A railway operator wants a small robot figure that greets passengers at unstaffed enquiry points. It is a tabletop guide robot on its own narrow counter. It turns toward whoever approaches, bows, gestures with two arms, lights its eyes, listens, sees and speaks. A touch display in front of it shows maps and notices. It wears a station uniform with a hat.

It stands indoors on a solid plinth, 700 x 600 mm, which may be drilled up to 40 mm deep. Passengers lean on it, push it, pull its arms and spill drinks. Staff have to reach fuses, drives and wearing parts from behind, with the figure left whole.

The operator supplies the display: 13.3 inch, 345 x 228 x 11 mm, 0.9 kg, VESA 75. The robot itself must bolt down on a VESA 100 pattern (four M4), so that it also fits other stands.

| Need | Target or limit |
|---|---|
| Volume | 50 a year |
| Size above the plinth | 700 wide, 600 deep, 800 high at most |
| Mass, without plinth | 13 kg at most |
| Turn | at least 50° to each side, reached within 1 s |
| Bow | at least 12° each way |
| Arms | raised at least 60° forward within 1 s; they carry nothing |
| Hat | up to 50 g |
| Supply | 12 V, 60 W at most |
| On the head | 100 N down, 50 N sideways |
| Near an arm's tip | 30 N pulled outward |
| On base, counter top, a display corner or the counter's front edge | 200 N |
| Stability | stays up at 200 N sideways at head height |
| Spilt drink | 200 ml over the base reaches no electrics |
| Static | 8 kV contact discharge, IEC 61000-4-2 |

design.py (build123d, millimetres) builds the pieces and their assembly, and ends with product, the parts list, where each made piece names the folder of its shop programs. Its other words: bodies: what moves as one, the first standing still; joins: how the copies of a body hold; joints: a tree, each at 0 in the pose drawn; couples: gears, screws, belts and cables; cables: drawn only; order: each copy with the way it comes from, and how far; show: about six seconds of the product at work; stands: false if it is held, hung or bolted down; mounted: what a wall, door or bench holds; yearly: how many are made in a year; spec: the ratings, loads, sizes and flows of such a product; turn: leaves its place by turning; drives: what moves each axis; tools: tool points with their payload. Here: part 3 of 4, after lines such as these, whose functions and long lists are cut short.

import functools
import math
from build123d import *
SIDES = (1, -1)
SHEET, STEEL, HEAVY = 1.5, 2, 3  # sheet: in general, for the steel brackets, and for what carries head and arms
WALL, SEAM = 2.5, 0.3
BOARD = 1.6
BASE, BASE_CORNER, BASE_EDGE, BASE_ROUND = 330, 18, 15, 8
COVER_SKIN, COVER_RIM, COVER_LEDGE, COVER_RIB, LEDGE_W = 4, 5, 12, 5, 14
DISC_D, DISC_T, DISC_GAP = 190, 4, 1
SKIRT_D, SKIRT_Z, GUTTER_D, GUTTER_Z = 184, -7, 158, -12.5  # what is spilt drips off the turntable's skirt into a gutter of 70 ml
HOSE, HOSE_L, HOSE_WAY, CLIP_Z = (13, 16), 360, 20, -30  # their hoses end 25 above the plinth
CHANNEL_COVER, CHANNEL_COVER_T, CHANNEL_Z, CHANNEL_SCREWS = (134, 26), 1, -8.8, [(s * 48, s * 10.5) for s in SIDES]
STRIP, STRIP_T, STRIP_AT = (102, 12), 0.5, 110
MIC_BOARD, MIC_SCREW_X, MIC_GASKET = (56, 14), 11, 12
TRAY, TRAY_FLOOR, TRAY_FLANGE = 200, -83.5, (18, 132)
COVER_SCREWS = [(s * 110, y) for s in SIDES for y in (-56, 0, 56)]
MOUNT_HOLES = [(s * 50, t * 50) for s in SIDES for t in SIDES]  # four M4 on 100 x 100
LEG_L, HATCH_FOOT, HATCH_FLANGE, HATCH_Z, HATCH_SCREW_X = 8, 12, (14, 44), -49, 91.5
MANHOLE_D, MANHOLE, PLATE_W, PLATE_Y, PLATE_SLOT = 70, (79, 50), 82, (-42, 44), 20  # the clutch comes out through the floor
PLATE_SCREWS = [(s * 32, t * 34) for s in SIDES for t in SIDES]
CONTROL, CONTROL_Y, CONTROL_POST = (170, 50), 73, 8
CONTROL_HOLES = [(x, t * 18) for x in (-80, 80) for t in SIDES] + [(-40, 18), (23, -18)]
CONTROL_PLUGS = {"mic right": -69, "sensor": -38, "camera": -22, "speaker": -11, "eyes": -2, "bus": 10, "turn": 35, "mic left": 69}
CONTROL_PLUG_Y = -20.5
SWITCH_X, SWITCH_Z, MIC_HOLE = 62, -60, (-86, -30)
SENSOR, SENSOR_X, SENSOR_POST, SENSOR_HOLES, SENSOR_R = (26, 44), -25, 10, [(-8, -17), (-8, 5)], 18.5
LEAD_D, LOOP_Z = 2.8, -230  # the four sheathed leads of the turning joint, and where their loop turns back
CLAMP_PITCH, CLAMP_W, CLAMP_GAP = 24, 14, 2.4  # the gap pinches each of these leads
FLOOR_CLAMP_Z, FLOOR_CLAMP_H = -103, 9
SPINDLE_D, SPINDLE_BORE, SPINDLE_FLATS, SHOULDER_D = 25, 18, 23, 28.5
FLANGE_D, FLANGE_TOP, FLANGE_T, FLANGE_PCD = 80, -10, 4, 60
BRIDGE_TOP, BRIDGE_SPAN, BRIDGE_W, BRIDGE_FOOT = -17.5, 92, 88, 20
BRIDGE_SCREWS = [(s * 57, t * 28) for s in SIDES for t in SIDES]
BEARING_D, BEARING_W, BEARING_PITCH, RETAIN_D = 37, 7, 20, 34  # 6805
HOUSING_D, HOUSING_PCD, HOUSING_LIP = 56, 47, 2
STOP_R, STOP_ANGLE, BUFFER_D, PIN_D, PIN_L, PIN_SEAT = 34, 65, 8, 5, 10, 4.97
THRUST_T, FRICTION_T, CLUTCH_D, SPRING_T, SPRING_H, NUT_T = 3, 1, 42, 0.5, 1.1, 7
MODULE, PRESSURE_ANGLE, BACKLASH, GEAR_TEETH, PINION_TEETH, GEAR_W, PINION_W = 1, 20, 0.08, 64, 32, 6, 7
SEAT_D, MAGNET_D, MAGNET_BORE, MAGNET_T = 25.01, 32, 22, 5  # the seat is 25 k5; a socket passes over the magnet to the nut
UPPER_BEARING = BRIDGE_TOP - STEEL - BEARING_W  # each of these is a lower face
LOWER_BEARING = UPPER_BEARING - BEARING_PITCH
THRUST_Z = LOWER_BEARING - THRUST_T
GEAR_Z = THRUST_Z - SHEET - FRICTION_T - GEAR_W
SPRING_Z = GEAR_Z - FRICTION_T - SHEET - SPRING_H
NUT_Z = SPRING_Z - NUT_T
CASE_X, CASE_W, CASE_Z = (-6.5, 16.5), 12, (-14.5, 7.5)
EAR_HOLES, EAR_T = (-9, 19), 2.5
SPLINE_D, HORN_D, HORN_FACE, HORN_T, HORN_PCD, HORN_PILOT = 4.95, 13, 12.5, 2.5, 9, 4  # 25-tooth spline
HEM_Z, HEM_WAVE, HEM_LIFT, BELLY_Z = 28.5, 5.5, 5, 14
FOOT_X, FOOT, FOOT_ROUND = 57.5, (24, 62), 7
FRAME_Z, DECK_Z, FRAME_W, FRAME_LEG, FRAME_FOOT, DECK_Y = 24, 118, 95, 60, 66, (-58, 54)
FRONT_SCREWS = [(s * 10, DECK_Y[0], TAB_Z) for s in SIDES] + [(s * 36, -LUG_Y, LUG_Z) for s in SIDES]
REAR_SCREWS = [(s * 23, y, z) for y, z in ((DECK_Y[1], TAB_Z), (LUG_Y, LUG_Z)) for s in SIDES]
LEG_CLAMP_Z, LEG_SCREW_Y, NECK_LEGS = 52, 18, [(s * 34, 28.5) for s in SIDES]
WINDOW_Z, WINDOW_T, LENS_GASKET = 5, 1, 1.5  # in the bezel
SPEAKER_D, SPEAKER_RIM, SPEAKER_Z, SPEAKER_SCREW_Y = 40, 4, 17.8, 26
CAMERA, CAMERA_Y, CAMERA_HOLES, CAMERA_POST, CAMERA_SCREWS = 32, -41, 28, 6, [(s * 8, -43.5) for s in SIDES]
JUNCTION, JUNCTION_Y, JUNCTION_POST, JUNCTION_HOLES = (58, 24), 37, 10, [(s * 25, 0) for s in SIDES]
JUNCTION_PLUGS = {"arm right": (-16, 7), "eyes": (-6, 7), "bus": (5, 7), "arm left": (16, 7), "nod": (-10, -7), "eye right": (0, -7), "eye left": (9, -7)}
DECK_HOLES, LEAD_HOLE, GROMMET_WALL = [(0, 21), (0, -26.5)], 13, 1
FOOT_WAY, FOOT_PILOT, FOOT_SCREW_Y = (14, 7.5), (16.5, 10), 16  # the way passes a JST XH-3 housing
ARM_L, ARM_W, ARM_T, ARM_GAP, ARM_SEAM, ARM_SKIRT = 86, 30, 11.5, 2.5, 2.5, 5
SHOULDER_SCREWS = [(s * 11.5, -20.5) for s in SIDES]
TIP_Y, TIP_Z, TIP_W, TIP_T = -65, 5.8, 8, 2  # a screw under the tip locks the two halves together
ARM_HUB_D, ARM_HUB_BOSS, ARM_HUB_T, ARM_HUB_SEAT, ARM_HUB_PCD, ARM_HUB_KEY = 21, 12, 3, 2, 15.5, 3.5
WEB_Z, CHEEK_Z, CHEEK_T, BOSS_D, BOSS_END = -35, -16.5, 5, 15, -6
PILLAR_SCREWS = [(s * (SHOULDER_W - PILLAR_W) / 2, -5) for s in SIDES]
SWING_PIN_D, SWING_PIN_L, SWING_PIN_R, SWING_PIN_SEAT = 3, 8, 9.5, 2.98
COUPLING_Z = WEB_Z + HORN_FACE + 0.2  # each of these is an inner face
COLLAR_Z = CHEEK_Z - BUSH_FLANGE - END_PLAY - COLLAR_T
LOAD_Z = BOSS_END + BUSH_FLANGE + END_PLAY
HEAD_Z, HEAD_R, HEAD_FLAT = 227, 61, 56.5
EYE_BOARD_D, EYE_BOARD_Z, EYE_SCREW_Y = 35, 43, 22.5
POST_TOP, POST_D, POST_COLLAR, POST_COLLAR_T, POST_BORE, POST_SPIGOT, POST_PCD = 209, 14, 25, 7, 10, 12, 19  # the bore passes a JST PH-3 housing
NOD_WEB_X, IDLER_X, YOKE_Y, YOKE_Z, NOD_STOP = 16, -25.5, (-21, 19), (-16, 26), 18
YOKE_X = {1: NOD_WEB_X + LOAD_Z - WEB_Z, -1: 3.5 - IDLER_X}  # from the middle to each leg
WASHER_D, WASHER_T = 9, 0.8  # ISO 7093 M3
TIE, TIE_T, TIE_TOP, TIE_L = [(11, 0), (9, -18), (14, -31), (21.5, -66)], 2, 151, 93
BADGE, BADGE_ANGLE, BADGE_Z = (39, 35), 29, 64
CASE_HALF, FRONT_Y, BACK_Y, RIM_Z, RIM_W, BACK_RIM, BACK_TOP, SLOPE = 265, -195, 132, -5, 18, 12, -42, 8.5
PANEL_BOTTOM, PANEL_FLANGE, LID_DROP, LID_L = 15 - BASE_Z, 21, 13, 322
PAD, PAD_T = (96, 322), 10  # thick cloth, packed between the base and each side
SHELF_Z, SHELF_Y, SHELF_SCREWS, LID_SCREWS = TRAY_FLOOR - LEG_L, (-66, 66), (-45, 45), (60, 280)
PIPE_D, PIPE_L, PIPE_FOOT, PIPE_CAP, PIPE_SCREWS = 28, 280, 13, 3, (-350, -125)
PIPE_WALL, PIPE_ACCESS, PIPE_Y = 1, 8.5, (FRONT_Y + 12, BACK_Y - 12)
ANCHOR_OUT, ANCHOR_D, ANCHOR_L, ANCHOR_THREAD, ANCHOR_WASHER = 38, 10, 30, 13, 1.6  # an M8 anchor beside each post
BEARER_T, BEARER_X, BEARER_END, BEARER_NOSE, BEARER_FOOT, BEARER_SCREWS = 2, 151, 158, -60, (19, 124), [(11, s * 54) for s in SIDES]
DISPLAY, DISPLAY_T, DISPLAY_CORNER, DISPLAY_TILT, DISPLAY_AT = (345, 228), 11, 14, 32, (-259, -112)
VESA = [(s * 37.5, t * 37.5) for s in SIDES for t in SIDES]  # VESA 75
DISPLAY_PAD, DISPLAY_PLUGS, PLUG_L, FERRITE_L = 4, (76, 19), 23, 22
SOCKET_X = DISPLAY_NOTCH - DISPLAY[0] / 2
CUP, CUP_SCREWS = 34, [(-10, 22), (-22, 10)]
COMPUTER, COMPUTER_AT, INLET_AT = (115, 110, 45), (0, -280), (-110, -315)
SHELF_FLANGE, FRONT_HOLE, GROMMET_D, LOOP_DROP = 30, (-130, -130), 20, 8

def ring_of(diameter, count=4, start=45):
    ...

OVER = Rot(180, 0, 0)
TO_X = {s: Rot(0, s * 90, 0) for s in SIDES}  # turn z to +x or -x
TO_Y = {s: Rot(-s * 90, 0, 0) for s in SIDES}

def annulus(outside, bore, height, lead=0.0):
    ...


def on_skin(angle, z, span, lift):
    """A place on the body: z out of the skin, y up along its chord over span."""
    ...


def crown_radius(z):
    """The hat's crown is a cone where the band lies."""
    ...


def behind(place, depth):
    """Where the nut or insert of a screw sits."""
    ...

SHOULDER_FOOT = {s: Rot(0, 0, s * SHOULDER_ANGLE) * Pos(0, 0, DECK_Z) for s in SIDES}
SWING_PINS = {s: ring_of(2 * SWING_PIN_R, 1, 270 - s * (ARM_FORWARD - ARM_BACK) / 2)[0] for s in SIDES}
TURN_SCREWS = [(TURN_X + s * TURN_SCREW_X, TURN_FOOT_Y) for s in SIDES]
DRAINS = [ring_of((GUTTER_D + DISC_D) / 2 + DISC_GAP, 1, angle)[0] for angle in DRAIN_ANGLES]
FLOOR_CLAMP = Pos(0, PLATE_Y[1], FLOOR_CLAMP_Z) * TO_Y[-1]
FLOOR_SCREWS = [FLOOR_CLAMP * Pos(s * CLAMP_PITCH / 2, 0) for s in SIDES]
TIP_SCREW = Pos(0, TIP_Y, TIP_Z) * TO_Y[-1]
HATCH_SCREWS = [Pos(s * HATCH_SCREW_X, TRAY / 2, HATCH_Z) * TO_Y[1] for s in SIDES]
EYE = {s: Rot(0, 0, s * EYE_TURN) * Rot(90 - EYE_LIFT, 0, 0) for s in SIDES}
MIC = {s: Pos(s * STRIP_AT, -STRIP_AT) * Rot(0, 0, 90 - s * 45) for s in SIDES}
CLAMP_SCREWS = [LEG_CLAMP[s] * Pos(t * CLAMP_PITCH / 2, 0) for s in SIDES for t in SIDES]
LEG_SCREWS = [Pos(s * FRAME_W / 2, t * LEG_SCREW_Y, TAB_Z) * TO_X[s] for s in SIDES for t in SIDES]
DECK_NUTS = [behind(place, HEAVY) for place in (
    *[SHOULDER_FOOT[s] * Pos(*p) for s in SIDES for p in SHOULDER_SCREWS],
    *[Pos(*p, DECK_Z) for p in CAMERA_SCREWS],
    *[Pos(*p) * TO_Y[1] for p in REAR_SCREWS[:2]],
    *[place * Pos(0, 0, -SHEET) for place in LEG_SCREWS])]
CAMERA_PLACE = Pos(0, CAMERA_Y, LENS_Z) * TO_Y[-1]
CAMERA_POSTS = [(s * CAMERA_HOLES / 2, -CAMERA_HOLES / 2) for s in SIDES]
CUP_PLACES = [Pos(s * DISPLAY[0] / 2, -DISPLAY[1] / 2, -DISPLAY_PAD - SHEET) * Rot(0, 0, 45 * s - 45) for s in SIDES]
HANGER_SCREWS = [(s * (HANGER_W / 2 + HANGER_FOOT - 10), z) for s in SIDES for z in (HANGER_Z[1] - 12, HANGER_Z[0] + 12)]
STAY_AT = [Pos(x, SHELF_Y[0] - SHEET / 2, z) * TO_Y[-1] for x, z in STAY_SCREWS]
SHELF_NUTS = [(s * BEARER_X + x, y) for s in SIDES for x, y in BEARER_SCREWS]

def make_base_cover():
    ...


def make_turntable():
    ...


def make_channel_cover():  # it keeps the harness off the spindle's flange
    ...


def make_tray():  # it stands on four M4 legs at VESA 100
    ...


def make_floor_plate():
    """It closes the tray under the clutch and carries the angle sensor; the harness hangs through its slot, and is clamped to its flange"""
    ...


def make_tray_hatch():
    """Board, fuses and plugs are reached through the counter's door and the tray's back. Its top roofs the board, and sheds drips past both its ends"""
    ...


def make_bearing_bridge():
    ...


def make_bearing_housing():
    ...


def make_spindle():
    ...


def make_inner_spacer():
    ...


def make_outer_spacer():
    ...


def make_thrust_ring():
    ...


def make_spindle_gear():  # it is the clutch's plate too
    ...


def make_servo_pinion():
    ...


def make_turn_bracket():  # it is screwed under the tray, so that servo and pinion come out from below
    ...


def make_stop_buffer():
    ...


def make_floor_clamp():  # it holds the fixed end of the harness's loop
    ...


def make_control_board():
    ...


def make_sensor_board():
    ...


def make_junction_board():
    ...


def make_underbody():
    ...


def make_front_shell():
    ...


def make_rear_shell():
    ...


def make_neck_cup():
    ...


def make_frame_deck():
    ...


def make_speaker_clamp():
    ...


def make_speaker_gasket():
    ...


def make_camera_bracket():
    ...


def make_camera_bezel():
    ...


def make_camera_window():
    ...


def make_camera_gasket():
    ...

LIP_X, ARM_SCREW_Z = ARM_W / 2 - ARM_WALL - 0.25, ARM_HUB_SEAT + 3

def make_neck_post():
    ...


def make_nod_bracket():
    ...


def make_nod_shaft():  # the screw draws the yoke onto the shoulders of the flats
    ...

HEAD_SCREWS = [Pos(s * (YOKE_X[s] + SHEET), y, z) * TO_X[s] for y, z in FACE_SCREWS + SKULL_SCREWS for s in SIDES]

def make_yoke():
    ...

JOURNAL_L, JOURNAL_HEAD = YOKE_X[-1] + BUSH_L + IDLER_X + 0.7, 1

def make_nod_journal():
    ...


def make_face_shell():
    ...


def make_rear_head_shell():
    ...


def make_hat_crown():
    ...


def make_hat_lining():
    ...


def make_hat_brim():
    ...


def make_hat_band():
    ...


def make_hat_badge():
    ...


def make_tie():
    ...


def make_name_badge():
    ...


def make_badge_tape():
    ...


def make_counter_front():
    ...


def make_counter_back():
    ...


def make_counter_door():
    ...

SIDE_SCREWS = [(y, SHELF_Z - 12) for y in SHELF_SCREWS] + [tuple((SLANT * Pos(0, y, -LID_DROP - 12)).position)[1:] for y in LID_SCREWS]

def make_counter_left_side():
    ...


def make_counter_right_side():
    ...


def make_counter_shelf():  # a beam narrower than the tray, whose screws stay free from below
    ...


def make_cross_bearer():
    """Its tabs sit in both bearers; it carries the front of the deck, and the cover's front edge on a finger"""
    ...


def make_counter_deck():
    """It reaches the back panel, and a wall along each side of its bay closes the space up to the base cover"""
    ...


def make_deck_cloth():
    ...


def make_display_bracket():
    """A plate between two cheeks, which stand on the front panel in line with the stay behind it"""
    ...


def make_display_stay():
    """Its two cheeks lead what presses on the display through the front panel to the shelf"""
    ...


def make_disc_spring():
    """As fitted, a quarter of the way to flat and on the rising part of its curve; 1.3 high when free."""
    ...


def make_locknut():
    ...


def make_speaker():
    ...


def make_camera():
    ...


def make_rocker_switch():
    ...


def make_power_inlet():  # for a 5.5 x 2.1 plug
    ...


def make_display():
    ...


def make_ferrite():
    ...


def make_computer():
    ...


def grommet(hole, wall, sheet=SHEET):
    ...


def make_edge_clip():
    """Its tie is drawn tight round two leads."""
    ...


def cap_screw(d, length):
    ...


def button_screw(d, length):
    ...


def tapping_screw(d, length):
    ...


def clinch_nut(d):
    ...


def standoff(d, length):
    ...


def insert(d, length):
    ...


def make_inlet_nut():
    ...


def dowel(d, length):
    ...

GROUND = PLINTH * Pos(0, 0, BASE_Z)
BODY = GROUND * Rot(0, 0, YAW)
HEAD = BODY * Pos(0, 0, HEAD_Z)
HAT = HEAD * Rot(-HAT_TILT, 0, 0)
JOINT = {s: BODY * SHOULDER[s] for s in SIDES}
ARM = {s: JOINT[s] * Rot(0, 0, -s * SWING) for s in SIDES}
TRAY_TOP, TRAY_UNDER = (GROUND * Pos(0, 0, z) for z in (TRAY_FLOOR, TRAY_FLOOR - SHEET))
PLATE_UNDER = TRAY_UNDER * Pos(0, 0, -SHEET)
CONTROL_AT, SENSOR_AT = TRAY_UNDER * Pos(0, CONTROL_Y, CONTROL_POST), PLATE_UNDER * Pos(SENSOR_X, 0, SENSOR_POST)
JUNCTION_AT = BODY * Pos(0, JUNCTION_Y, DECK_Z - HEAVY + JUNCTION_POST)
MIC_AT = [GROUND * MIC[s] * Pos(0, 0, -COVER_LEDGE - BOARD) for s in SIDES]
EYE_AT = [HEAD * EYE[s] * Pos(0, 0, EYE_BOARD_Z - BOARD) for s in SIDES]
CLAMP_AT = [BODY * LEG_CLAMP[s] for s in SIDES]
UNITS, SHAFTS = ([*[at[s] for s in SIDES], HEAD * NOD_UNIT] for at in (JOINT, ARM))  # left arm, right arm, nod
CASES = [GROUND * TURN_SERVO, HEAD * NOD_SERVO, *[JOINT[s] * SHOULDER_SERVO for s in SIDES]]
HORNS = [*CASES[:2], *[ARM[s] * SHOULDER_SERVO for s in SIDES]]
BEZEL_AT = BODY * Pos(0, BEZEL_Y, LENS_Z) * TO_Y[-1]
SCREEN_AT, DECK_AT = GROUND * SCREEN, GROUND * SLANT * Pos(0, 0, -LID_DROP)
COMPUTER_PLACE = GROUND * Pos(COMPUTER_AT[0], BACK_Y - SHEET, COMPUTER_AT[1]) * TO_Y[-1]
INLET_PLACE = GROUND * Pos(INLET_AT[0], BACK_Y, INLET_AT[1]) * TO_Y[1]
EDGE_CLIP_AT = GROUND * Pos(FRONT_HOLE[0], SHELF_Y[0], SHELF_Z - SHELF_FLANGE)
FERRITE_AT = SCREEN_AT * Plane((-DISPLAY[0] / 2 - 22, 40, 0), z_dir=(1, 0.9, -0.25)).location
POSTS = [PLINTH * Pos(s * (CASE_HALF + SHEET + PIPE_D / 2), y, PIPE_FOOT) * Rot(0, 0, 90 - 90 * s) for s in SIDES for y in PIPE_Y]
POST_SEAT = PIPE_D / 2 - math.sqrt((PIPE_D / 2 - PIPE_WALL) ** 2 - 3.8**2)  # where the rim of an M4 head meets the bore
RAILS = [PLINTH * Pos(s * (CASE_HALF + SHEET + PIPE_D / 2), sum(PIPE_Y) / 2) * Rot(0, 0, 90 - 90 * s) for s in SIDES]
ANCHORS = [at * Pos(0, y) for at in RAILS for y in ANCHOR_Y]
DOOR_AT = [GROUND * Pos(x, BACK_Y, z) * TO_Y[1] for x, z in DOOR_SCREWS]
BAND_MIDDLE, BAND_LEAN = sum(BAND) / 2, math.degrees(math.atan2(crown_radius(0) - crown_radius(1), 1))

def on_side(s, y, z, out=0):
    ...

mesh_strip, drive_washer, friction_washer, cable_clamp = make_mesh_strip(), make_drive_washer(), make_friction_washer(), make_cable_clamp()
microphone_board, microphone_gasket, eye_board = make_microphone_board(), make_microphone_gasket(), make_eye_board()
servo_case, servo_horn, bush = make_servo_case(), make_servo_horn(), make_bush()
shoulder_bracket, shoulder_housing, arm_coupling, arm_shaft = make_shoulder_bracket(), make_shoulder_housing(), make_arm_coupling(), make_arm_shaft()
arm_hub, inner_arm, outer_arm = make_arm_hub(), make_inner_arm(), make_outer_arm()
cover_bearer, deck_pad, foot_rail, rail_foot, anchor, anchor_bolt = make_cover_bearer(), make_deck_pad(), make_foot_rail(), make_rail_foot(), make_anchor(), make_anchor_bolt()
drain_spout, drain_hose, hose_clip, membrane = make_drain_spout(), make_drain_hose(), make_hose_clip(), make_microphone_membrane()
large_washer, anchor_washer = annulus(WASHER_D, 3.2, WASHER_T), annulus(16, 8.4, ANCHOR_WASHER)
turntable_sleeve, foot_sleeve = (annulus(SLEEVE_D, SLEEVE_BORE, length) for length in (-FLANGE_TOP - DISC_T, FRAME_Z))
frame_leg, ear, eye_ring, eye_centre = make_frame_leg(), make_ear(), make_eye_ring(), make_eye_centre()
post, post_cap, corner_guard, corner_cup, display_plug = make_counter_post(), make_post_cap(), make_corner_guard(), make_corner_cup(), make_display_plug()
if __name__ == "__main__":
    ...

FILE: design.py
    inner_ring, outer_ring = annulus(28.8, SPINDLE_D, BEARING_W), annulus(BEARING_D, 29.2, BEARING_W)
    assembly = Compound(children=[
        GROUND * make_tray(),  # Tray-1
        *[TRAY_TOP * Pos(*p) * OVER * standoff(4, LEG_L) for p in MOUNT_HOLES],  # Tray leg
        *[TRAY_UNDER * Pos(*p) * OVER * clinch_nut(4) for p in BRIDGE_SCREWS],  # Bridge nut
        *[GROUND * behind(at, SHEET) * clinch_nut(3) for at in HATCH_SCREWS],  # Hatch nut
        *[CONTROL_AT * Pos(*p, -CONTROL_POST) * standoff(3, CONTROL_POST) for p in CONTROL_HOLES],  # Board post
        *[JUNCTION_AT * Pos(*p, -JUNCTION_POST) * standoff(3, JUNCTION_POST) for p in JUNCTION_HOLES],  # Junction post
        *[SENSOR_AT * Pos(*p, -SENSOR_POST) * standoff(3, SENSOR_POST) for p in SENSOR_HOLES],  # Sensor post
        CONTROL_AT * make_control_board(),  # Control board-1
        SENSOR_AT * make_sensor_board(),  # Sensor board-1
        JUNCTION_AT * make_junction_board(),  # Junction board-1
        *[at * Pos(*p, BOARD) * button_screw(3, 6) for at, ps in ((CONTROL_AT, CONTROL_HOLES), (SENSOR_AT, SENSOR_HOLES), (JUNCTION_AT, JUNCTION_HOLES)) for p in ps],  # Board screw
        GROUND * make_tray_hatch(),  # Tray hatch-1
        *[GROUND * at * Pos(0, 0, SHEET) * button_screw(3, 6) for at in HATCH_SCREWS],  # Hatch screw
        GROUND * Pos(SWITCH_X, TRAY / 2 + SHEET, SWITCH_Z) * TO_Y[1] * make_rocker_switch(),  # Staff switch-1
        GROUND * make_floor_plate(),  # Floor plate-1
        *[TRAY_TOP * Pos(*p) * clinch_nut(3) for p in PLATE_SCREWS],  # Floor plate nut
        *[PLATE_UNDER * Pos(*p) * OVER * button_screw(3, 6) for p in PLATE_SCREWS],  # Floor plate screw
        GROUND * FLOOR_CLAMP * make_floor_clamp(),  # Floor clamp-1
        *[GROUND * behind(at, SHEET) * tapping_screw(2.9, 9.5) for at in FLOOR_SCREWS],  # Floor clamp screw
        *[at * cable_clamp for at in CLAMP_AT],  # Cable clamp
        *[at * Pos(s * CLAMP_PITCH / 2, 0, 3) * button_screw(3, 6) for at in CLAMP_AT for s in SIDES],  # Clamp screw
        GROUND * make_bearing_bridge(),  # Bearing bridge-1
        *[TRAY_TOP * Pos(*p, STEEL) * button_screw(4, 6) for p in BRIDGE_SCREWS],  # Bridge screw
        GROUND * Pos(0, 0, BRIDGE_TOP - STEEL) * make_bearing_housing(),  # Bearing housing-1
        *[GROUND * Pos(*p, BRIDGE_TOP) * button_screw(4, 10) for p in ring_of(HOUSING_PCD)],  # Housing screw
        *[GROUND * Pos(0, 0, z) * outer_ring for z in (UPPER_BEARING, LOWER_BEARING)],  # Bearing outer ring

        *[BODY * Pos(0, 0, z) * inner_ring for z in (UPPER_BEARING, LOWER_BEARING)],  # Bearing inner ring
        GROUND * Pos(0, 0, LOWER_BEARING + BEARING_W) * make_outer_spacer(),  # Outer spacer-1
        BODY * Pos(0, 0, LOWER_BEARING + BEARING_W) * make_inner_spacer(),  # Inner spacer-1
        BODY * make_spindle(),  # Spindle-1
        BODY * Pos(0, STOP_R, FLANGE_TOP - PIN_L) * dowel(PIN_D, PIN_L),  # Stop pin-1
        BODY * Pos(0, STOP_R, FLANGE_TOP - PIN_L) * make_stop_buffer(),  # Stop buffer-1
        BODY * Pos(0, 0, THRUST_Z) * make_thrust_ring(),  # Thrust ring-1
        *[BODY * Pos(0, 0, z) * drive_washer for z in (THRUST_Z - SHEET, SPRING_Z + SPRING_H)],  # Drive washer
        *[BODY * Pos(0, 0, z) * friction_washer for z in (GEAR_Z + GEAR_W, GEAR_Z - FRICTION_T)],  # Friction washer
        GROUND * Pos(0, 0, GEAR_Z) * Rot(0, 0, 180 / GEAR_TEETH) * make_spindle_gear(),  # Spindle gear-1
        BODY * Pos(0, 0, SPRING_Z) * make_disc_spring(),  # Disc spring-1
        BODY * Pos(0, 0, NUT_Z) * make_locknut(),  # Locknut-1
        BODY * Pos(0, 0, NUT_Z - MAGNET_T) * annulus(MAGNET_D, MAGNET_BORE, MAGNET_T),  # Ring magnet-1
        GROUND * make_turn_bracket(),  # Turn bracket-1
        *[TRAY_TOP * Pos(*p) * clinch_nut(3) for p in TURN_SCREWS],  # Turn bracket nut
        *[TRAY_UNDER * Pos(*p, -STEEL) * OVER * button_screw(3, 6) for p in TURN_SCREWS],  # Turn bracket screw
        *[at * servo_case for at in CASES],  # Servo case
        *[at * servo_horn for at in HORNS],  # Servo horn
        *[at * Pos(x, 0, EAR_T) * cap_screw(2, 5) for at in CASES for x in EAR_HOLES],  # Servo screw
        HORNS[0] * Pos(0, 0, HORN_FACE) * make_servo_pinion(),  # Servo pinion-1
        *[HORNS[0] * Pos(*p, HORN_FACE + PINION_W) * cap_screw(2, 10) for p in ring_of(HORN_PCD, start=0)],  # Pinion screw
        GROUND * make_base_cover(),  # Base cover-1
        *[GROUND * Pos(*p, -COVER_LEDGE) * OVER * insert(4, 6) for p in COVER_SCREWS],  # Cover insert
        *[GROUND * Pos(*p, -COVER_LEDGE - SHEET) * OVER * button_screw(4, 8) for p in COVER_SCREWS],  # Cover screw
        *[GROUND * Pos(*p, GUTTER_Z) * drain_spout for p in DRAINS],  # Drain spout
        *[GROUND * Pos(*p, -BASE_EDGE) * drain_hose for p in DRAINS],  # Drain hose
        *[GROUND * Pos(*p, CLIP_Z) * hose_clip for p in DRAINS],  # Hose clip
        *[GROUND * MIC[s] * Pos(0, 0, -STRIP_T) * mesh_strip for s in SIDES],  # Mesh strip
        *[GROUND * MIC[s] * Pos(0, 0, -STRIP_T) * membrane for s in SIDES],  # Acoustic membrane
        *[at * microphone_board for at in MIC_AT],  # Microphone board
        *[at * Pos(0, 0, BOARD) * microphone_gasket for at in MIC_AT],  # Microphone gasket
        *[at * Pos(t * MIC_SCREW_X, 0) * OVER * tapping_screw(2.2, 6.5) for at in MIC_AT for t in SIDES],  # Microphone screw
        BODY * make_turntable(),  # Turntable-1
        BODY * Pos(0, 0, CHANNEL_Z - CHANNEL_COVER_T) * make_channel_cover(),  # Channel cover-1
        *[BODY * Pos(*p, CHANNEL_Z - CHANNEL_COVER_T) * OVER * tapping_screw(2.2, 6.5) for p in CHANNEL_SCREWS],  # Channel screw
        *[BODY * Pos(s * FOOT_X, t * FOOT_SCREW_Y) * insert(3, 6) for s in SIDES for t in SIDES],  # Turntable insert
        *[BODY * Pos(*p, FLANGE_TOP) * turntable_sleeve for p in ring_of(FLANGE_PCD)],  # Turntable sleeve
        *[BODY * Pos(*p, -DISC_T) * large_washer for p in ring_of(FLANGE_PCD)],  # Turntable washer
        *[BODY * Pos(*p, WASHER_T - DISC_T) * cap_screw(3, 12) for p in ring_of(FLANGE_PCD)],  # Turntable screw
        BODY * make_underbody(),  # Underbody-1
        *[BODY * Pos(*p) * TO_Y[1] * insert(3, 6) for p in REAR_SCREWS[2:]],  # Lug insert
        BODY * Pos(0, 0, BELLY_Z + WALL) * make_speaker_gasket(),  # Speaker gasket-1
        BODY * Pos(0, 0, SPEAKER_Z) * make_speaker(),  # Speaker-1
        BODY * Pos(0, 0, SPEAKER_Z + SPEAKER_RIM) * make_speaker_clamp(),  # Speaker clamp-1
        *[BODY * Pos(0, s * SPEAKER_SCREW_Y, SPEAKER_Z + SPEAKER_RIM + SHEET) * tapping_screw(2.2, 6.5) for s in SIDES],  # Speaker screw
        BODY * make_frame_deck(),  # Frame deck-1
        *[BODY * at * clinch_nut(3) for at in DECK_NUTS],  # Deck nut
        *[BODY * Rot(0, 0, 90 - 90 * s) * frame_leg for s in SIDES],  # Frame leg
        *[BODY * behind(at, SHEET) * clinch_nut(3) for at in CLAMP_SCREWS],  # Leg nut
        *[BODY * at * button_screw(3, 6) for at in LEG_SCREWS],  # Leg screw
        *[BODY * Pos(s * FOOT_X, t * FOOT_SCREW_Y) * foot_sleeve for s in SIDES for t in SIDES],  # Foot sleeve
        *[BODY * Pos(s * FOOT_X, t * FOOT_SCREW_Y, FRAME_Z + SHEET) * cap_screw(3, 30) for s in SIDES for t in SIDES],  # Foot screw
        *[GROUND * Pos(s * TRAY / 2, *MIC_HOLE) * TO_X[s] * grommet(LEAD_HOLE, GROMMET_WALL) for s in SIDES],  # Lead grommet
        *[BODY * Pos(*p, DECK_Z) * grommet(LEAD_HOLE, GROMMET_WALL, HEAVY) for p in DECK_HOLES],  # Deck grommet
        BODY * make_camera_bracket(),  # Camera bracket-1
        *[BODY * CAMERA_PLACE * Pos(*p, -CAMERA_POST) * standoff(2.5, CAMERA_POST) for p in CAMERA_POSTS],  # Camera post
        *[BODY * Pos(*p, DECK_Z + SHEET) * button_screw(3, 6) for p in CAMERA_SCREWS],  # Camera bracket screw
        BODY * CAMERA_PLACE * make_camera(),  # Camera-1
        *[BODY * CAMERA_PLACE * Pos(*p, 1.2) * button_screw(2.5, 6) for p in CAMERA_POSTS],  # Camera screw
        BODY * make_neck_cup(),  # Neck cup-1
        *[BODY * Pos(*p, DECK_Z - HEAVY) * OVER * tapping_screw(2.9, 9.5) for p in NECK_LEGS],  # Neck cup screw
        BODY * Pos(0, 0, DECK_Z) * make_neck_post(),  # Neck post-1
        *[BODY * Pos(*p, DECK_Z - HEAVY) * OVER * button_screw(3, 8) for p in ring_of(POST_PCD)],  # Neck screw
        *[BODY * Pos(*p, POST_TOP + STEEL) * button_screw(3, 6) for p in ring_of(POST_PCD)],  # Nod bracket screw
        *[BODY * SHOULDER_FOOT[s] * shoulder_bracket for s in SIDES],  # Shoulder bracket
        *[BODY * SHOULDER_FOOT[s] * Pos(*p, HEAVY) * button_screw(3, 8) for s in SIDES for p in SHOULDER_SCREWS],  # Shoulder screw
        *[at * shoulder_housing for at in UNITS[:2]],  # Shoulder housing
        UNITS[2] * shoulder_housing,  # Nod housing-1
        *[JOINT[s] * Pos(*SWING_PINS[s], COLLAR_Z + 0.2) * dowel(SWING_PIN_D, SWING_PIN_L) for s in SIDES],  # Swing pin
        *[at * Pos(*p, WEB_Z - web) * OVER * button_screw(3, 8) for at, web in zip(UNITS, (HEAVY, HEAVY, STEEL)) for p in PILLAR_SCREWS],  # Pillar screw
        *[at * bush for at in (*[at * end for at in UNITS for end in (Pos(0, 0, CHEEK_Z), Pos(0, 0, BOSS_END) * OVER)], HEAD * Pos(-YOKE_X[-1], 0, 0) * TO_X[-1])],  # Bush
        *[at * Pos(0, 0, COUPLING_Z) * arm_coupling for at in SHAFTS[:2]],  # Arm coupling
        SHAFTS[2] * Pos(0, 0, COUPLING_Z) * arm_coupling,  # Nod coupling-1
        *[at * Pos(t * HORN_PCD / 2, 0, WEB_Z + HORN_FACE) * cap_screw(2, 3) for at in SHAFTS for t in SIDES],  # Coupling screw
        *[ARM[s] * arm_shaft for s in SIDES],  # Arm shaft
        *[ARM[s] * arm_hub for s in SIDES],  # Arm hub
        *[ARM[s] * Pos(0, 0, ARM_GAP) * inner_arm for s in SIDES],  # Inner arm
        *[ARM[s] * Pos(*p, ARM_GAP + ARM_SCREW_Z) * button_screw(2.5, 6) for s in SIDES for p in ring_of(ARM_HUB_PCD)],  # Arm screw
        *[ARM[s] * Pos(0, 0, ARM_GAP + ARM_HUB_SEAT) * button_screw(3, 12) for s in SIDES],  # Hub screw
        *[ARM[s] * Pos(0, 0, ARM_GAP) * outer_arm for s in SIDES],  # Outer arm
        *[ARM[s] * Pos(0, 0, ARM_GAP) * TIP_SCREW * Pos(0, 0, TIP_T) * tapping_screw(2.2, 9.5) for s in SIDES],  # Tip screw
        BODY * make_front_shell(),  # Front shell-1
        *[BODY * Pos(*p) * TO_Y[1] * insert(3, 6) for p in FRONT_SCREWS],  # Shell insert
        *[BODY * Pos(*p) * TO_Y[1] * Pos(0, 0, HEAVY) * button_screw(3, 8) for p in FRONT_SCREWS[:2]],  # Chest screw
        *[BODY * Pos(*p) * TO_Y[1] * Pos(0, 0, 4) * button_screw(3, 10) for p in FRONT_SCREWS[2:]],  # Hem screw
        BEZEL_AT * make_camera_bezel(),  # Camera bezel-1
        BEZEL_AT * Pos(0, 0, WINDOW_Z) * make_camera_window(),  # Camera window-1
        BEZEL_AT * Pos(0, 0, WINDOW_Z - LENS_GASKET) * make_camera_gasket(),  # Camera gasket-1
        BODY * make_rear_shell(),  # Rear shell-1
        *[BODY * Pos(*p) * TO_Y[1] * Pos(0, 0, 3) * cap_screw(3, 8) for p in REAR_SCREWS],  # Rear screw
        HEAD * make_nod_bracket(),  # Nod bracket-1
        HEAD * Pos(IDLER_X + STEEL, 0, 0) * TO_X[1] * clinch_nut(3),  # Journal nut-1
        HEAD * Pos(IDLER_X, 0, 0) * TO_X[-1] * make_nod_journal(),  # Nod journal-1
        HEAD * Pos(IDLER_X - JOURNAL_L - JOURNAL_HEAD, 0, 0) * TO_X[-1] * cap_screw(3, 16),  # Journal screw-1
        HEAD * make_yoke(),  # Yoke-1
        *[HEAD * behind(at, SHEET) * clinch_nut(3) for at in HEAD_SCREWS],  # Yoke nut
        SHAFTS[2] * make_nod_shaft(),  # Nod shaft-1
        SHAFTS[2] * Pos(0, 0, LOAD_Z + SHEET) * large_washer,  # Yoke washer-1
        SHAFTS[2] * Pos(0, 0, LOAD_Z + SHEET + WASHER_T) * button_screw(3, 6),  # Yoke screw-1
        HEAD * make_face_shell(),  # Face shell-1
        HEAD * make_rear_head_shell(),  # Rear head shell-1
        *[HEAD * at * Pos(0, 0, WALL) * button_screw(3, 6) for at in HEAD_SCREWS],  # Head screw
        *[HEAD * Pos(s * HEAD_FLAT, 0, 0) * TO_X[s] * ear for s in SIDES],  # Ear
        *[HEAD * EYE[s] * eye_ring for s in SIDES],  # Eye ring
        *[HEAD * EYE[s] * eye_centre for s in SIDES],  # Eye centre
        *[at * eye_board for at in EYE_AT],  # Eye board
        *[at * Pos(0, t * EYE_SCREW_Y) * OVER * tapping_screw(2.2, 6.5) for at in EYE_AT for t in SIDES],  # Eye screw
        HAT * make_hat_crown(),  # Hat crown-1
        HAT * make_hat_lining(),  # Hat lining-1
        HAT * make_hat_brim(),  # Hat brim-1
        HAT * make_hat_band(),  # Hat band-1
        HAT * Pos(0, -crown_radius(BAND_MIDDLE) - 0.6, BAND_MIDDLE) * Rot(90 - BAND_LEAN, 0, 0) * make_hat_badge(),  # Hat badge-1
        BODY * on_skin(0, TIE_TOP - TIE_L / 2, TIE_L, -0.6) * Pos(0, TIE_L / 2) * make_tie(),  # Tie-1
        BODY * on_skin(BADGE_ANGLE, BADGE_Z, 24, -0.3) * make_badge_tape(),  # Badge tape-1
        BODY * on_skin(BADGE_ANGLE, BADGE_Z, 24, 1.7) * make_name_badge(),  # Name badge-1
        GROUND * make_counter_shelf(),  # Counter shelf-1
        *[GROUND * Pos(*p, SHELF_Z - SHEET) * OVER * button_screw(4, 8) for p in MOUNT_HOLES],  # Mount screw
        *[GROUND * Pos(s * BEARER_X, 0) * cover_bearer for s in SIDES],  # Cover bearer
        GROUND * make_cross_bearer(),  # Cross bearer-1
        *[GROUND * Pos(*p, SHELF_Z - SHEET) * OVER * clinch_nut(4) for p in SHELF_NUTS],  # Shelf nut
        *[GROUND * Pos(*p, SHELF_Z + BEARER_T) * button_screw(4, 6) for p in SHELF_NUTS],  # Bearer screw
        GROUND * make_counter_front(),  # Counter front-1
        GROUND * make_counter_back(),  # Counter back-1
        GROUND * make_counter_door(),  # Counter door-1
        *[behind(at, SHEET) * clinch_nut(4) for at in DOOR_AT],  # Door nut
        *[at * Pos(0, 0, SHEET) * button_screw(4, 6) for at in DOOR_AT],  # Door screw
        GROUND * make_counter_left_side(),  # Counter left side-1
        GROUND * make_counter_right_side(),  # Counter right side-1
        DECK_AT * make_counter_deck(),  # Counter deck-1
        DECK_AT * make_deck_cloth(),  # Deck cloth-1
        *[DECK_AT * Pos(s * (BASE + PAD[0] + 1) / 2, 6 + LID_L - PAD[1] / 2 + 1.5, 1) * deck_pad for s in SIDES],  # Deck pad
        *[behind(on_side(s, *p), 2 * SHEET) * clinch_nut(4) for p in SIDE_SCREWS for s in SIDES],  # Side nut
        *[on_side(s, *p) * button_screw(4, 6) for s in SIDES for p in SIDE_SCREWS],  # Side screw
        *[at * post for at in POSTS],  # Counter post
        *[at * Pos(0, 0, PIPE_L) * OVER * post_cap for at in POSTS],  # Post cap
        *[at * foot_rail for at in RAILS],  # Foot rail
        *[at * rail_foot for at in ANCHORS],  # Rail foot
        *[at * anchor for at in ANCHORS],  # Anchor
        *[at * Pos(0, 0, PIPE_FOOT) * anchor_washer for at in ANCHORS],  # Anchor washer
        *[at * Pos(0, 0, PIPE_FOOT + ANCHOR_WASHER) * anchor_bolt for at in ANCHORS],  # Anchor bolt
        *[behind(on_side(s, y, z), 2 * SHEET) * clinch_nut(4) for y in PIPE_Y for z in PIPE_SCREWS for s in SIDES],  # Post nut
        *[on_side(s, y, z, POST_SEAT) * button_screw(4, 8) for s in SIDES for y in PIPE_Y for z in PIPE_SCREWS],  # Post screw
        GROUND * Pos(FRONT_HOLE[0], FRONT_Y, FRONT_HOLE[1]) * TO_Y[-1] * grommet(GROMMET_D, 2),  # Grommet-1
        EDGE_CLIP_AT * make_edge_clip(),  # Edge clip-1
        *[GROUND * Pos(s * (CASE_HALF + SHEET), FRONT_Y, RIM_Z) * Rot(0, 0, 45 + 45 * s) * corner_guard for s in SIDES],  # Corner guard
        COMPUTER_PLACE * make_computer(),  # Computer-1
        *[COMPUTER_PLACE * Pos(*p, -SHEET) * OVER * button_screw(4, 8) for p in VESA],  # Computer screw
        INLET_PLACE * make_power_inlet(),  # Power inlet-1
        behind(INLET_PLACE, SHEET) * make_inlet_nut(),  # Inlet nut-1
        GROUND * make_display_stay(),  # Display stay-1
        *[GROUND * behind(at, SHEET) * clinch_nut(4) for at in STAY_AT],  # Stay nut
        *[GROUND * at * Pos(0, 0, SHEET) * button_screw(4, 6) for at in STAY_AT],  # Stay screw
        GROUND * make_display_bracket(),  # Display bracket-1
        *[GROUND * Pos(x, FRONT_Y - SHEET, z) * TO_Y[-1] * clinch_nut(4) for x, z in HANGER_SCREWS],  # Bracket nut
        *[GROUND * Pos(x, FRONT_Y + 2 * SHEET, z) * TO_Y[1] * button_screw(4, 8) for x, z in HANGER_SCREWS],  # Bracket screw
        SCREEN_AT * make_display(),  # Display-1
        *[SCREEN_AT * Pos(*p, -DISPLAY_PAD - SHEET) * OVER * button_screw(4, 6) for p in VESA],  # Display screw
        *[SCREEN_AT * at * corner_cup for at in CUP_PLACES],  # Corner cup
        *[SCREEN_AT * at * Pos(*p, SHEET) * clinch_nut(3) for at in CUP_PLACES for p in CUP_SCREWS],  # Cup nut
        *[SCREEN_AT * at * Pos(*p, -3) * OVER * button_screw(3, 6) for at in CUP_PLACES for p in CUP_SCREWS],  # Cup screw
        *[SCREEN_AT * Pos(SOCKET_X, y, DISPLAY_T / 2) * TO_X[-1] * display_plug for y in DISPLAY_PLUGS],  # Display plug
        FERRITE_AT * make_ferrite(),  # Ferrite-1
    ])


# ---------------------------------------------------------------- product
def copies(name, first, last=None):
    return [f"{name}-{k}" for k in range(first, (last or first) + 1)]


def ones(*names):
    return [f"{name}-1" for name in names]


def pairs(*names):
    return [copy for name in names for copy in copies(name, 1, 2)]


def spot(frame, *point):
    return [round(v, 3) for v in (frame * Pos(*point)).position]


def way(frame, *direction):
    return [round(v, 5) for v in ((frame * Pos(*direction)).position - frame.position)]


def put(what, frame=GROUND, come=(0, 0, 1), travel=40):
    return {"put": what if isinstance(what, list) else [what], "from": way(frame, *come), "travel": travel}


def put_by(what, frame, *moves):
    return {"put": [what], "path": [way(frame, *move) for move in moves]}


def group(name, first, *steps):
    return {"group": name, "steps": [{"put": [first]}, *steps]}


def joined(how, host, guests):
    return [[guest, host, how] for guest in guests]


def made(material, finish, *names):
    return {name: {"folder": name.lower().replace(" ", "_"), "material": material, "finish": finish} for name in names}


def standard(code, *names):
    return {name: {"bought": code} for name in names}


def unit(code, material, finish, grams, **more):
    return {"bought": code, "material": material, "finish": finish, "grams": grams, **more}


def tapped(d, pitch, places, top, bottom):
    return [{"male": False, "d": d, "pitch": pitch, "from": [*p, top], "to": [*p, bottom]} for p in places]


def cable(d, finish, *points):
    return {"d": d, "finish": finish, "through": [[body, spot(frame, *at), way(frame, *Vector(to).normalized())] for body, frame, at, to in points]}


def twisted(*points, cores=2):
    """Single wires, laid together."""
    lay = (((0.35, 0.35, 0.35), "red rubber"), ((-0.35, -0.35, -0.35), "black rubber"), ((0.7, 0, -0.7), "white rubber"))
    return [cable(1.1, finish, *[(body, Pos(*shift) * frame, at, to) for body, frame, at, to in points]) for shift, finish in lay[:cores]]


PX, NX, PY, NY, PZ, NZ = (1, 0, 0), (-1, 0, 0), (0, 1, 0), (0, -1, 0), (0, 0, 1), (0, 0, -1)
SIDE_NAME = {1: "left", -1: "right"}
SPEAKER_TAILS = ("body", BODY, (-20, 2, 44), (0.3, 0, -1))  # the sheath ends here


def from_control(plug):
    """Up out of its socket, and over the board's front edge."""
    x = CONTROL_PLUGS[plug]
    return [("base", CONTROL_AT, (x, CONTROL_PLUG_Y, BOARD + 7), PZ), ("base", CONTROL_AT, (x, CONTROL_PLUG_Y - 9, BOARD + 16), NY)]


def at_junction(plug, direction):
    return ("body", JUNCTION_AT, (*JUNCTION_PLUGS[plug], BOARD + 6), direction)


def up_the_spindle(plug, s, lane, beside):
    """From the control board down through the floor clamp, round a loop that hangs in the counter, and up through the spindle, the turntable's channel and a foot to the clamp on the frame."""
    back, leg, foot, bore = PLATE_Y[1] - CLAMP_GAP / 2, (FRAME_W + CLAMP_GAP) / 2, FOOT_X + 1.5, (s * LEAD_D * 0.55, beside)
    x, sag = CONTROL_PLUGS[plug], (back - beside) / 2
    return [*from_control(plug), ("base", GROUND, ((x + 2 * lane) / 3, back - 6, TRAY_FLOOR + 13), ((lane - x) / 40, 0, -1)), ("base", GROUND, (lane, back, FLOOR_CLAMP_Z + 14), NZ),
            ("base", GROUND, (lane, back, FLOOR_CLAMP_Z - 6), NZ), ("base", GROUND, (lane, back, LOOP_Z), NZ), ("base", GROUND, (lane, back - sag, LOOP_Z - sag), NY), ("base", GROUND, (lane, beside, LOOP_Z), PZ),
            ("base", GROUND, (*bore, SHELF_Z), PZ), ("body", BODY, (*bore, BRIDGE_TOP), PZ), ("body", BODY, (s * 14, beside, -6), (s, 0, 0)),
            ("body", BODY, (s * (foot - 9), beside, -7), (s, 0, 0)), ("body", BODY, (s * foot, beside, 2), PZ), ("body", BODY, (s * FOOT_X, beside, FRAME_Z + 2), PZ),
            ("body", BODY, (s * leg, beside, LEG_CLAMP_Z - 5), PZ), ("body", BODY, (s * leg, beside, LEG_CLAMP_Z + 5), PZ)]


def over_the_deck(plug, beside):
    x, y = JUNCTION_PLUGS[plug]
    return [("body", BODY, (53, 9 + beside, DECK_Z), PZ), ("body", BODY, (36, 14 + beside, DECK_Z + 30), (-1, 0.3, 0.4)),
            ("body", JUNCTION_AT, (x + 9, y - 8, 30 + beside), (-1, 1, 0)), at_junction(plug, NZ)]


def up_the_neck(plug, lane):
    x, y = JUNCTION_PLUGS[plug]
    hole = DECK_HOLES[0][1]
    return [at_junction(plug, PZ), ("body", BODY, ((x + lane) / 2, (JUNCTION_Y + y + hole) / 2, DECK_Z + 21), (lane - x, hole - JUNCTION_Y - y, 0)), ("body", BODY, (lane, hole, DECK_Z + 14), NZ),
            ("body", BODY, (lane, hole, DECK_Z - 6), NZ), ("body", BODY, (lane, hole / 2, DECK_Z - 15), NY), ("body", BODY, (lane, 0, DECK_Z - 6), PZ), ("body", BODY, (lane, 0, POST_TOP + 2), PZ)]


def to_eye(s, lane):
    at = EYE_AT[s < 0]
    return twisted(*up_the_neck(f"eye {SIDE_NAME[s]}", lane), ("body", HEAD, (lane + s, -9, -9), (0.2 * s, -1, 0)),
                 ("head", HEAD, (s * 6, -20, -22), (0.2 * s, -0.2, -1)), ("head", HEAD, (s * 12, -27, -31), (0.7 * s, -1, 0)), ("head", at, (0, -19, -5), (0, 1, 0.2)), ("head", at, (0, -6, -2.5), PY))


def to_arm(s):
    return cable(2.4, "black rubber", at_junction(f"arm {SIDE_NAME[s]}", PZ), ("body", BODY, (s * 22, 33, DECK_Z + 28), (0.4 * s, -1, 0)),
                 ("body", JOINT[s], (s * 18, -10, WEB_Z - 9), (-s, -0.1, 0)), ("body", JOINT[s], (s * CASE_W / 2, -11, WEB_Z - 9), (-s, 0, 0)))


def to_microphone(s):
    at = MIC_AT[s < 0]
    return twisted(*from_control(f"mic {SIDE_NAME[s]}"), ("base", GROUND, (s * 66, 10, -55), (0, -1, 0.2)), ("base", GROUND, (s * 84, -70, -33), (0.1 * s, -1, 0.2)),
                 ("base", GROUND, (s * TRAY / 2, *MIC_HOLE), (s, 0, 0)), ("base", GROUND, (s * 122, -85, -30), (s, 0.1, 0)), ("base", at, (MIC_BOARD[0] / 2 + 8, 0, -6), PZ),
                 ("base", at, (MIC_BOARD[0] / 2, 0, BOARD + 2.5), NX), cores=3)


def to_computer(port):
    return ("base", COMPUTER_PLACE, (-COMPUTER[0] / 2, port, 18), PX)


def to_tray(x):
    """Up behind the shelf to a socket in the hatch."""
    return [("base", GROUND, (x, TRAY / 2 + 16, TRAY_FLOOR - 4), PZ), ("base", CONTROL_AT, (x, CONTROL[1] / 2, BOARD + 6.5), NY)]

def to_display(y, lane, port, *loop):
    x, z = FRONT_HOLE
    return cable(4.2, "black rubber", ("base", SCREEN_AT, (SOCKET_X - PLUG_L, y, DISPLAY_T / 2), NX), *loop, ("base", GROUND, (x + lane, FRONT_Y - 18, z + 22), (0, 0, -1)),
                 ("base", GROUND, (x + lane, FRONT_Y + 2, z), PY), ("base", EDGE_CLIP_AT, (lane, 0, -LOOP_DROP), PY), ("base", GROUND, (x + 15, 60, COMPUTER_AT[1] + 35 + port), (0.2, 1, -0.8)), to_computer(port))


def housing_group(k, housing, *more):
    at = UNITS[k - 1]
    return group(f"housing {k}", housing, put(f"Bush-{2 * k - 1}", at, NZ, 15), *[put(what, at, travel=15) for what in (f"Bush-{2 * k}", *more)])


def unit_steps(k, servo, coupling, shaft):
    """Servo, coupling, shaft and housing are stacked on their bracket, all in sight."""
    at, two = UNITS[k - 1], lambda name, n=k: copies(name, 2 * n - 1, 2 * n)
    stack = ([f"Servo case-{servo}", f"Servo horn-{servo}"], two("Servo screw", servo), two("Coupling screw"), coupling, shaft, f"@housing {k}")
    return [*[put(what, at) for what in stack], put(two("Pillar screw"), at, NZ)]


def shoulder_steps(k, s):
    """Shoulder k is built and tried on its bracket aside, then slid onto the deck."""
    return [housing_group(k, f"Shoulder housing-{k}", f"Swing pin-{k}"), group(f"shoulder {k}", f"Shoulder bracket-{k}", *unit_steps(k, k + 2, f"Arm coupling-{k}", f"Arm shaft-{k}")),
            put(f"@shoulder {k}", BODY * SHOULDER_FOOT[s], NY, 80), put(copies("Shoulder screw", 2 * k - 1, 2 * k), travel=100)]


def arm_steps(k, s):
    """The arm goes onto its shaft from outside, on one screw; its outer half hides that, and is locked under the tip."""
    at = ARM[s]
    return [group(f"arm {k}", f"Arm hub-{k}", put(f"Inner arm-{k}", at, travel=20), put(copies("Arm screw", 4 * k - 3, 4 * k), at, travel=20)),
            *[put(what, at, travel=20) for what in (f"@arm {k}", f"Hub screw-{k}", f"Outer arm-{k}")], put(f"Tip screw-{k}", at, NY, 15)]


def eye_steps(k, s):
    at = EYE_AT[k - 1]
    return [put(f"Eye ring-{k}", at, travel=20), put(f"Eye centre-{k}", at, travel=20),
            put_by(f"Eye board-{k}", HEAD, way(EYE[s], 0, 0, -5), (-s * 9, 0, 0), (0, 70, 0)), put(copies("Eye screw", 2 * k - 1, 2 * k), at, NZ, 70)]


def by_side(name, first, last, come=1):
    """Copies that alternate between the two sides go in from outside (come 1) or inside (-1)."""
    return lambda frame: [put(copies(name, first, last)[k::2], frame, (come * s, 0, 0), 40 if come > 0 else 10) for k, s in enumerate(SIDES)]


SERVO = "bus servo 6 V 0.15 N m 32 x 12 x 27.5 with magnetic encoder"
BODY_COPIES = [
    *ones("Spindle", "Inner spacer", "Stop pin", "Stop buffer", "Thrust ring", "Spindle gear", "Disc spring", "Locknut", "Ring magnet", "Turntable", "Channel cover", "Underbody", "Speaker gasket",
          "Speaker", "Speaker clamp", "Frame deck", "Junction board", "Camera bracket", "Camera", "Neck cup", "Neck post", "Front shell", "Camera bezel", "Camera window", "Camera gasket",
          "Rear shell", "Nod bracket", "Nod housing", "Journal nut", "Nod journal", "Journal screw", "Tie", "Badge tape", "Name badge"),
    *pairs("Bearing inner ring", "Drive washer", "Friction washer", "Lug insert", "Speaker screw", "Camera post", "Camera bracket screw", "Camera screw", "Neck cup screw",
           "Frame leg", "Shoulder bracket", "Shoulder housing", "Swing pin", "Chest screw", "Hem screw", "Junction post", "Deck grommet", "Cable clamp", "Channel screw"),
    *[copy for name in ("Turntable insert", "Turntable sleeve", "Turntable washer", "Turntable screw", "Foot sleeve", "Foot screw", "Leg nut", "Leg screw", "Shoulder screw", "Clamp screw", "Neck screw", "Nod bracket screw", "Shell insert", "Rear screw") for copy in copies(name, 1, 4)],
    *copies("Board screw", 9, 10), *copies("Bush", 1, 6), *copies("Pillar screw", 1, 6), *copies("Deck nut", 1, 12), *copies("Servo case", 2, 4), *copies("Servo screw", 3, 8)]
HEAD_COPIES = [*ones("Yoke", "Face shell", "Rear head shell", "Hat crown", "Hat lining", "Hat brim", "Hat band", "Hat badge"), *pairs("Ear", "Eye ring", "Eye centre", "Eye board"), "Servo horn-2", "Bush-7",
               *ones("Nod coupling", "Nod shaft", "Yoke washer", "Yoke screw"), *copies("Coupling screw", 5, 6), *copies("Yoke nut", 1, 6), *copies("Head screw", 1, 6), *copies("Eye screw", 1, 4)]
ARM_PIECES = ("Arm coupling", "Arm shaft", "Arm hub", "Inner arm", "Hub screw", "Outer arm", "Tip screw")
ARMS = [(1, 1, "left arm"), (2, -1, "right arm")]

product = {
    "name": "Station guide robot",
    "yearly": 50,
    "pieces": {
        # No mould pays at this number: the shells are sintered, sanded and painted.
        **made("PA12", "#f1efe6 paint", "Underbody", "Front shell", "Rear shell", "Face shell", "Rear head shell"),
        **made("PA12", "#d2cfca paint", "Neck cup", "Ear", "Inner arm", "Outer arm"),
        **made("PA12", "white plastic", "Cable clamp", "Floor clamp"),
        **made("PA12", "#e9e2b8 paint", "Corner cup"),
        **made("ABS", "#cfcdc8 paint", "Base cover", "Turntable"),
        **made("ABS", "black plastic", "Channel cover", "Drain spout"),
        **made("ABS", "#c4c1bc plastic", "Camera bezel"),
        **made("ABS", "#f1efe6 plastic", "Eye centre"),
        **made("PC", "#4b4f52 smoked translucent plastic", "Eye ring"),
        **made("acrylic", "clear", "Camera window"),
        **made("acrylic", "white plastic", "Name badge"),
        **made("acetal (POM)", "white plastic", "Bush", "Servo pinion", "Arm coupling"),
        **made("phenolic laminate", "brown plastic", "Friction washer"),
        **made("steel DC01", "zinc steel", "Tray", "Bearing bridge", "Turn bracket", "Nod bracket"),
        **made("stainless steel 304", "stainless steel", "Drive washer", "Mesh strip"),
        **made("stainless steel 303", "stainless steel", "Arm shaft", "Nod shaft", "Nod journal"),
        **made("aluminium 6061-T6", "aluminium", "Bearing housing", "Spindle", "Inner spacer", "Outer spacer", "Thrust ring", "Spindle gear", "Arm hub", "Shoulder housing", "Neck post"),
        "Nod housing": {"folder": "shoulder_housing", "material": "aluminium 6061-T6", "finish": "aluminium"},
        "Nod coupling": {"folder": "arm_coupling", "material": "acetal (POM)", "finish": "white plastic"},
        **made("aluminium 5052-H32", "aluminium", "Frame deck", "Frame leg", "Speaker clamp", "Camera bracket", "Shoulder bracket", "Yoke", "Cover bearer", "Cross bearer",
               "Tray hatch", "Floor plate", "Display stay"),
        **made("aluminium 5052-H32", "#ebe8df paint", "Counter front", "Counter back", "Counter door", "Counter left side", "Counter right side", "Counter shelf", "Counter deck"),
        **made("aluminium 5052-H32", "#e9e2b8 paint", "Display bracket"),
        **made("mild steel S235", "#e9e2b8 paint", "Counter post", "Foot rail", "Rail foot"),
        **made("FR4", "green plastic", "Control board", "Sensor board", "Junction board", "Microphone board", "Eye board"),
        **made("foam", "black foam", "Microphone gasket", "Speaker gasket", "Camera gasket"),
        **made("foam", "white foam", "Badge tape"),
        **made("rubber NBR", "black rubber", "Stop buffer"),
        **made("felt", "#1b1b1b felt", "Deck cloth", "Deck pad"),
        **made("felt", "#14161f felt", "Hat crown", "Hat lining", "Hat brim"),
        **made("felt", "#77736a felt", "Hat badge"),
        **made("felt", "#161a38 felt", "Tie"),
        **made("fabric", "#c8281e fabric", "Hat band"),
        "Servo case": unit(SERVO, "aluminium", "black paint", 18.6),
        "Servo horn": unit(SERVO, "aluminium", "aluminium", 2, threads=tapped(2, 0.4, ring_of(HORN_PCD, start=0), HORN_FACE, HORN_FACE - HORN_T)),
        "Disc spring": unit("disc spring 39.6 x 25.5 x 0.5, 70 N as fitted, 110 N at most", "spring steel", "blackened steel", 2.8),
        "Locknut": unit("shaft nut KM5 M25 x 1.5, A2 (not magnetic)", "stainless steel 304", "stainless steel", 28, threads=tapped(SPINDLE_D, 1.5, [(0, 0)], NUT_T, 0)),
        "Ring magnet": unit(f"ring magnet {MAGNET_D} x {MAGNET_BORE} x {MAGNET_T}, magnetised across", "neodymium", "nickel", 16),
        "Speaker": unit("speaker 40 mm 4 ohm 3 W", "steel", "black paint", 25),
        "Camera": unit("USB camera module 32 x 32, 5 V 1 W, wide-angle M12 lens", "FR4", "black plastic", 10),
        "Display": unit("13.3 inch touch display 5 V 8 W, VESA 75", "aluminium", "#0c0c0e plastic", 900, threads=tapped(4, 0.7, VESA, -DISPLAY_PAD, 7 - DISPLAY_PAD)),
        "Display plug": unit("moulded plug of a display lead", "PVC", "black plastic", 4),
        "Ferrite": unit("ferrite sleeve of a display lead", "ferrite", "black plastic", 9),
        "Computer": unit("fanless mini computer 12 V 15 W, VESA 75", "aluminium", "black paint", 600, threads=tapped(4, 0.7, VESA, 0, 8)),
        "Grommet": unit("rubber grommet for a 20 mm hole", "rubber", "black rubber", 1),
        "Lead grommet": unit("rubber grommet for a 13 mm hole in 1.5 sheet", "rubber", "black rubber", 0.3),
        "Deck grommet": unit("rubber grommet for a 13 mm hole in 3 sheet", "rubber", "black rubber", 0.4),
        "Edge clip": unit("edge clip with cable tie, for 1 to 3 sheet", "PA6", "black plastic", 1.5),
        "Post cap": unit("ribbed rubber tube cap 28", "rubber", "#e9e2b8 rubber", 4),
        "Anchor": unit("lipped drop-in anchor M8 x 30", "steel", "zinc steel", 12, threads=tapped(8, 1.25, [(0, 0)], 0, -ANCHOR_THREAD)),
        "Drain hose": unit(f"silicone hose {HOSE[0]} x {HOSE[1]}, {HOSE_L} long", "silicone", "white rubber", 28),
        "Hose clip": unit("spring band hose clip 16", "spring steel", "zinc steel", 3),
        "Acoustic membrane": unit("self-adhesive acoustic vent 10, expanded PTFE, watertight to IP67", "PTFE", "white plastic", 0.02),
        "Turntable sleeve": unit("steel spacer 5 x 3.2 x 6", "steel", "zinc steel", 0.55),
        "Foot sleeve": unit("steel spacer 5 x 3.2 x 24", "steel", "zinc steel", 2.2),
        **{name: unit("large washer ISO 7093 M3", "steel", "zinc steel", 0.35) for name in ("Yoke washer", "Turntable washer")},
        "Corner guard": unit("self-adhesive corner cushion 34 x 34 x 20", "foam", "#e9e2b8 foam", 2),
        **standard("BEARING 6805", "Bearing inner ring", "Bearing outer ring"),
        **standard("SWITCH rocker", "Staff switch"),
        **standard("JACK 5.5x2.1", "Power inlet"),
        **standard("ISO4035 M8x1", "Inlet nut"),
        **standard("ISO2338 5x10", "Stop pin"),
        **standard("ISO2338 3x8", "Swing pin"),
        **standard("CLINCH M3", "Hatch nut", "Turn bracket nut", "Floor plate nut", "Deck nut", "Leg nut", "Journal nut", "Yoke nut", "Cup nut"),
        **standard("CLINCH M4", "Bridge nut", "Side nut", "Post nut", "Bracket nut", "Shelf nut", "Door nut", "Stay nut"),
        **standard("STANDOFF M2.5x6", "Camera post"),
        **standard("STANDOFF M3x8", "Board post"),
        **standard("STANDOFF M3x10", "Junction post", "Sensor post"),
        **standard("STANDOFF M4x8", "Tray leg"),
        **standard("INSERT M3x6", "Turntable insert", "Lug insert", "Shell insert"),
        **standard("INSERT M4x6", "Cover insert"),
        **standard("TAPPING 2.2x6.5", "Microphone screw", "Speaker screw", "Eye screw", "Channel screw"),
        **standard("TAPPING 2.2x9.5", "Tip screw"),
        **standard("TAPPING 2.9x9.5", "Neck cup screw", "Floor clamp screw"),
        **standard("ISO4762 M2x3", "Coupling screw"),
        **standard("ISO4762 M2x5", "Servo screw"),
        **standard("ISO4762 M2x10", "Pinion screw"),
        **standard("ISO4762 M3x8", "Rear screw"),
        **standard("ISO4762 M3x12", "Turntable screw"),
        **standard("ISO4762 M3x16", "Journal screw"),
        **standard("ISO4762 M3x30", "Foot screw"),
        **standard("ISO7380 M2.5x6", "Camera screw", "Arm screw"),
        **standard("ISO7380 M3x6", "Board screw", "Clamp screw", "Hatch screw", "Turn bracket screw", "Floor plate screw", "Camera bracket screw", "Nod bracket screw", "Leg screw", "Yoke screw", "Head screw", "Cup screw"),
        **standard("ISO7380 M3x8", "Neck screw", "Shoulder screw", "Pillar screw", "Chest screw"),
        **standard("ISO7380 M3x10", "Hem screw"),
        **standard("ISO7380 M3x12", "Hub screw"),
        **standard("ISO7380 M4x6", "Bridge screw", "Side screw", "Stay screw", "Display screw", "Bearer screw", "Door screw"),
        **standard("ISO7380 M4x8", "Cover screw", "Mount screw", "Computer screw", "Post screw", "Bracket screw"),
        **standard("ISO7380 M4x10", "Housing screw"),
        **standard("ISO4017 M8x25", "Anchor bolt"),
        **standard("ISO7089 M8", "Anchor washer"),
    },
    "bodies": {
        "base": ["Tray-1"],
        "body": BODY_COPIES,
        "head": HEAD_COPIES,
        **{name: [*[f"{piece}-{k}" for piece in ARM_PIECES], f"Servo horn-{k + 2}", *copies("Coupling screw", 2 * k - 1, 2 * k), *copies("Arm screw", 4 * k - 3, 4 * k)] for k, s, name in ARMS},
        "turn pinion": ["Servo pinion-1", "Servo horn-1", *copies("Pinion screw", 1, 4)],
    },
    # The spindle's nut is set from below with a slotted KM5 socket until the gear slips at 0.6 N m: 87 to 58 N of the spring's 110, at a friction of 0.2 to 0.3. It gets medium threadlocker.
    # Every screw into metal on a moving link has a dry nylon patch: no liquid threadlocker comes near ABS, polycarbonate or acrylic.
    # Posts and feet are TIG-welded to their rail, in a jig that pins the posts' cross holes.
    "joins": [
        *joined("press", "Tray-1", copies("Tray leg", 1, 4) + copies("Bridge nut", 1, 4) + copies("Board post", 1, 6) + copies("Floor plate nut", 1, 4) + pairs("Hatch nut", "Turn bracket nut")),
        *joined("press", "Floor plate-1", pairs("Sensor post")),
        ["Staff switch-1", "Tray hatch-1", "snap"],
        *joined("snap", "Tray-1", pairs("Lead grommet")),
        *joined("snap", "Frame deck-1", pairs("Deck grommet")),
        *joined("glue", "Counter front-1", pairs("Corner guard")),
        *joined("press", "Spindle-1", pairs("Bearing inner ring") + ones("Stop pin")),
        ["Ring magnet-1", "Locknut-1", "glue"],
        *joined("press", "Stop pin-1", ones("Stop buffer")),
        *joined("press", "Base cover-1", copies("Cover insert", 1, 6)),
        *joined("glue", "Base cover-1", pairs("Mesh strip", "Acoustic membrane", "Drain spout")),
        *joined("press", "Turntable-1", copies("Turntable insert", 1, 4)),
        *joined("press", "Underbody-1", pairs("Lug insert")),
        *joined("press", "Frame deck-1", copies("Deck nut", 1, 12) + pairs("Junction post")),
        *joined("press", "Camera bracket-1", pairs("Camera post")),
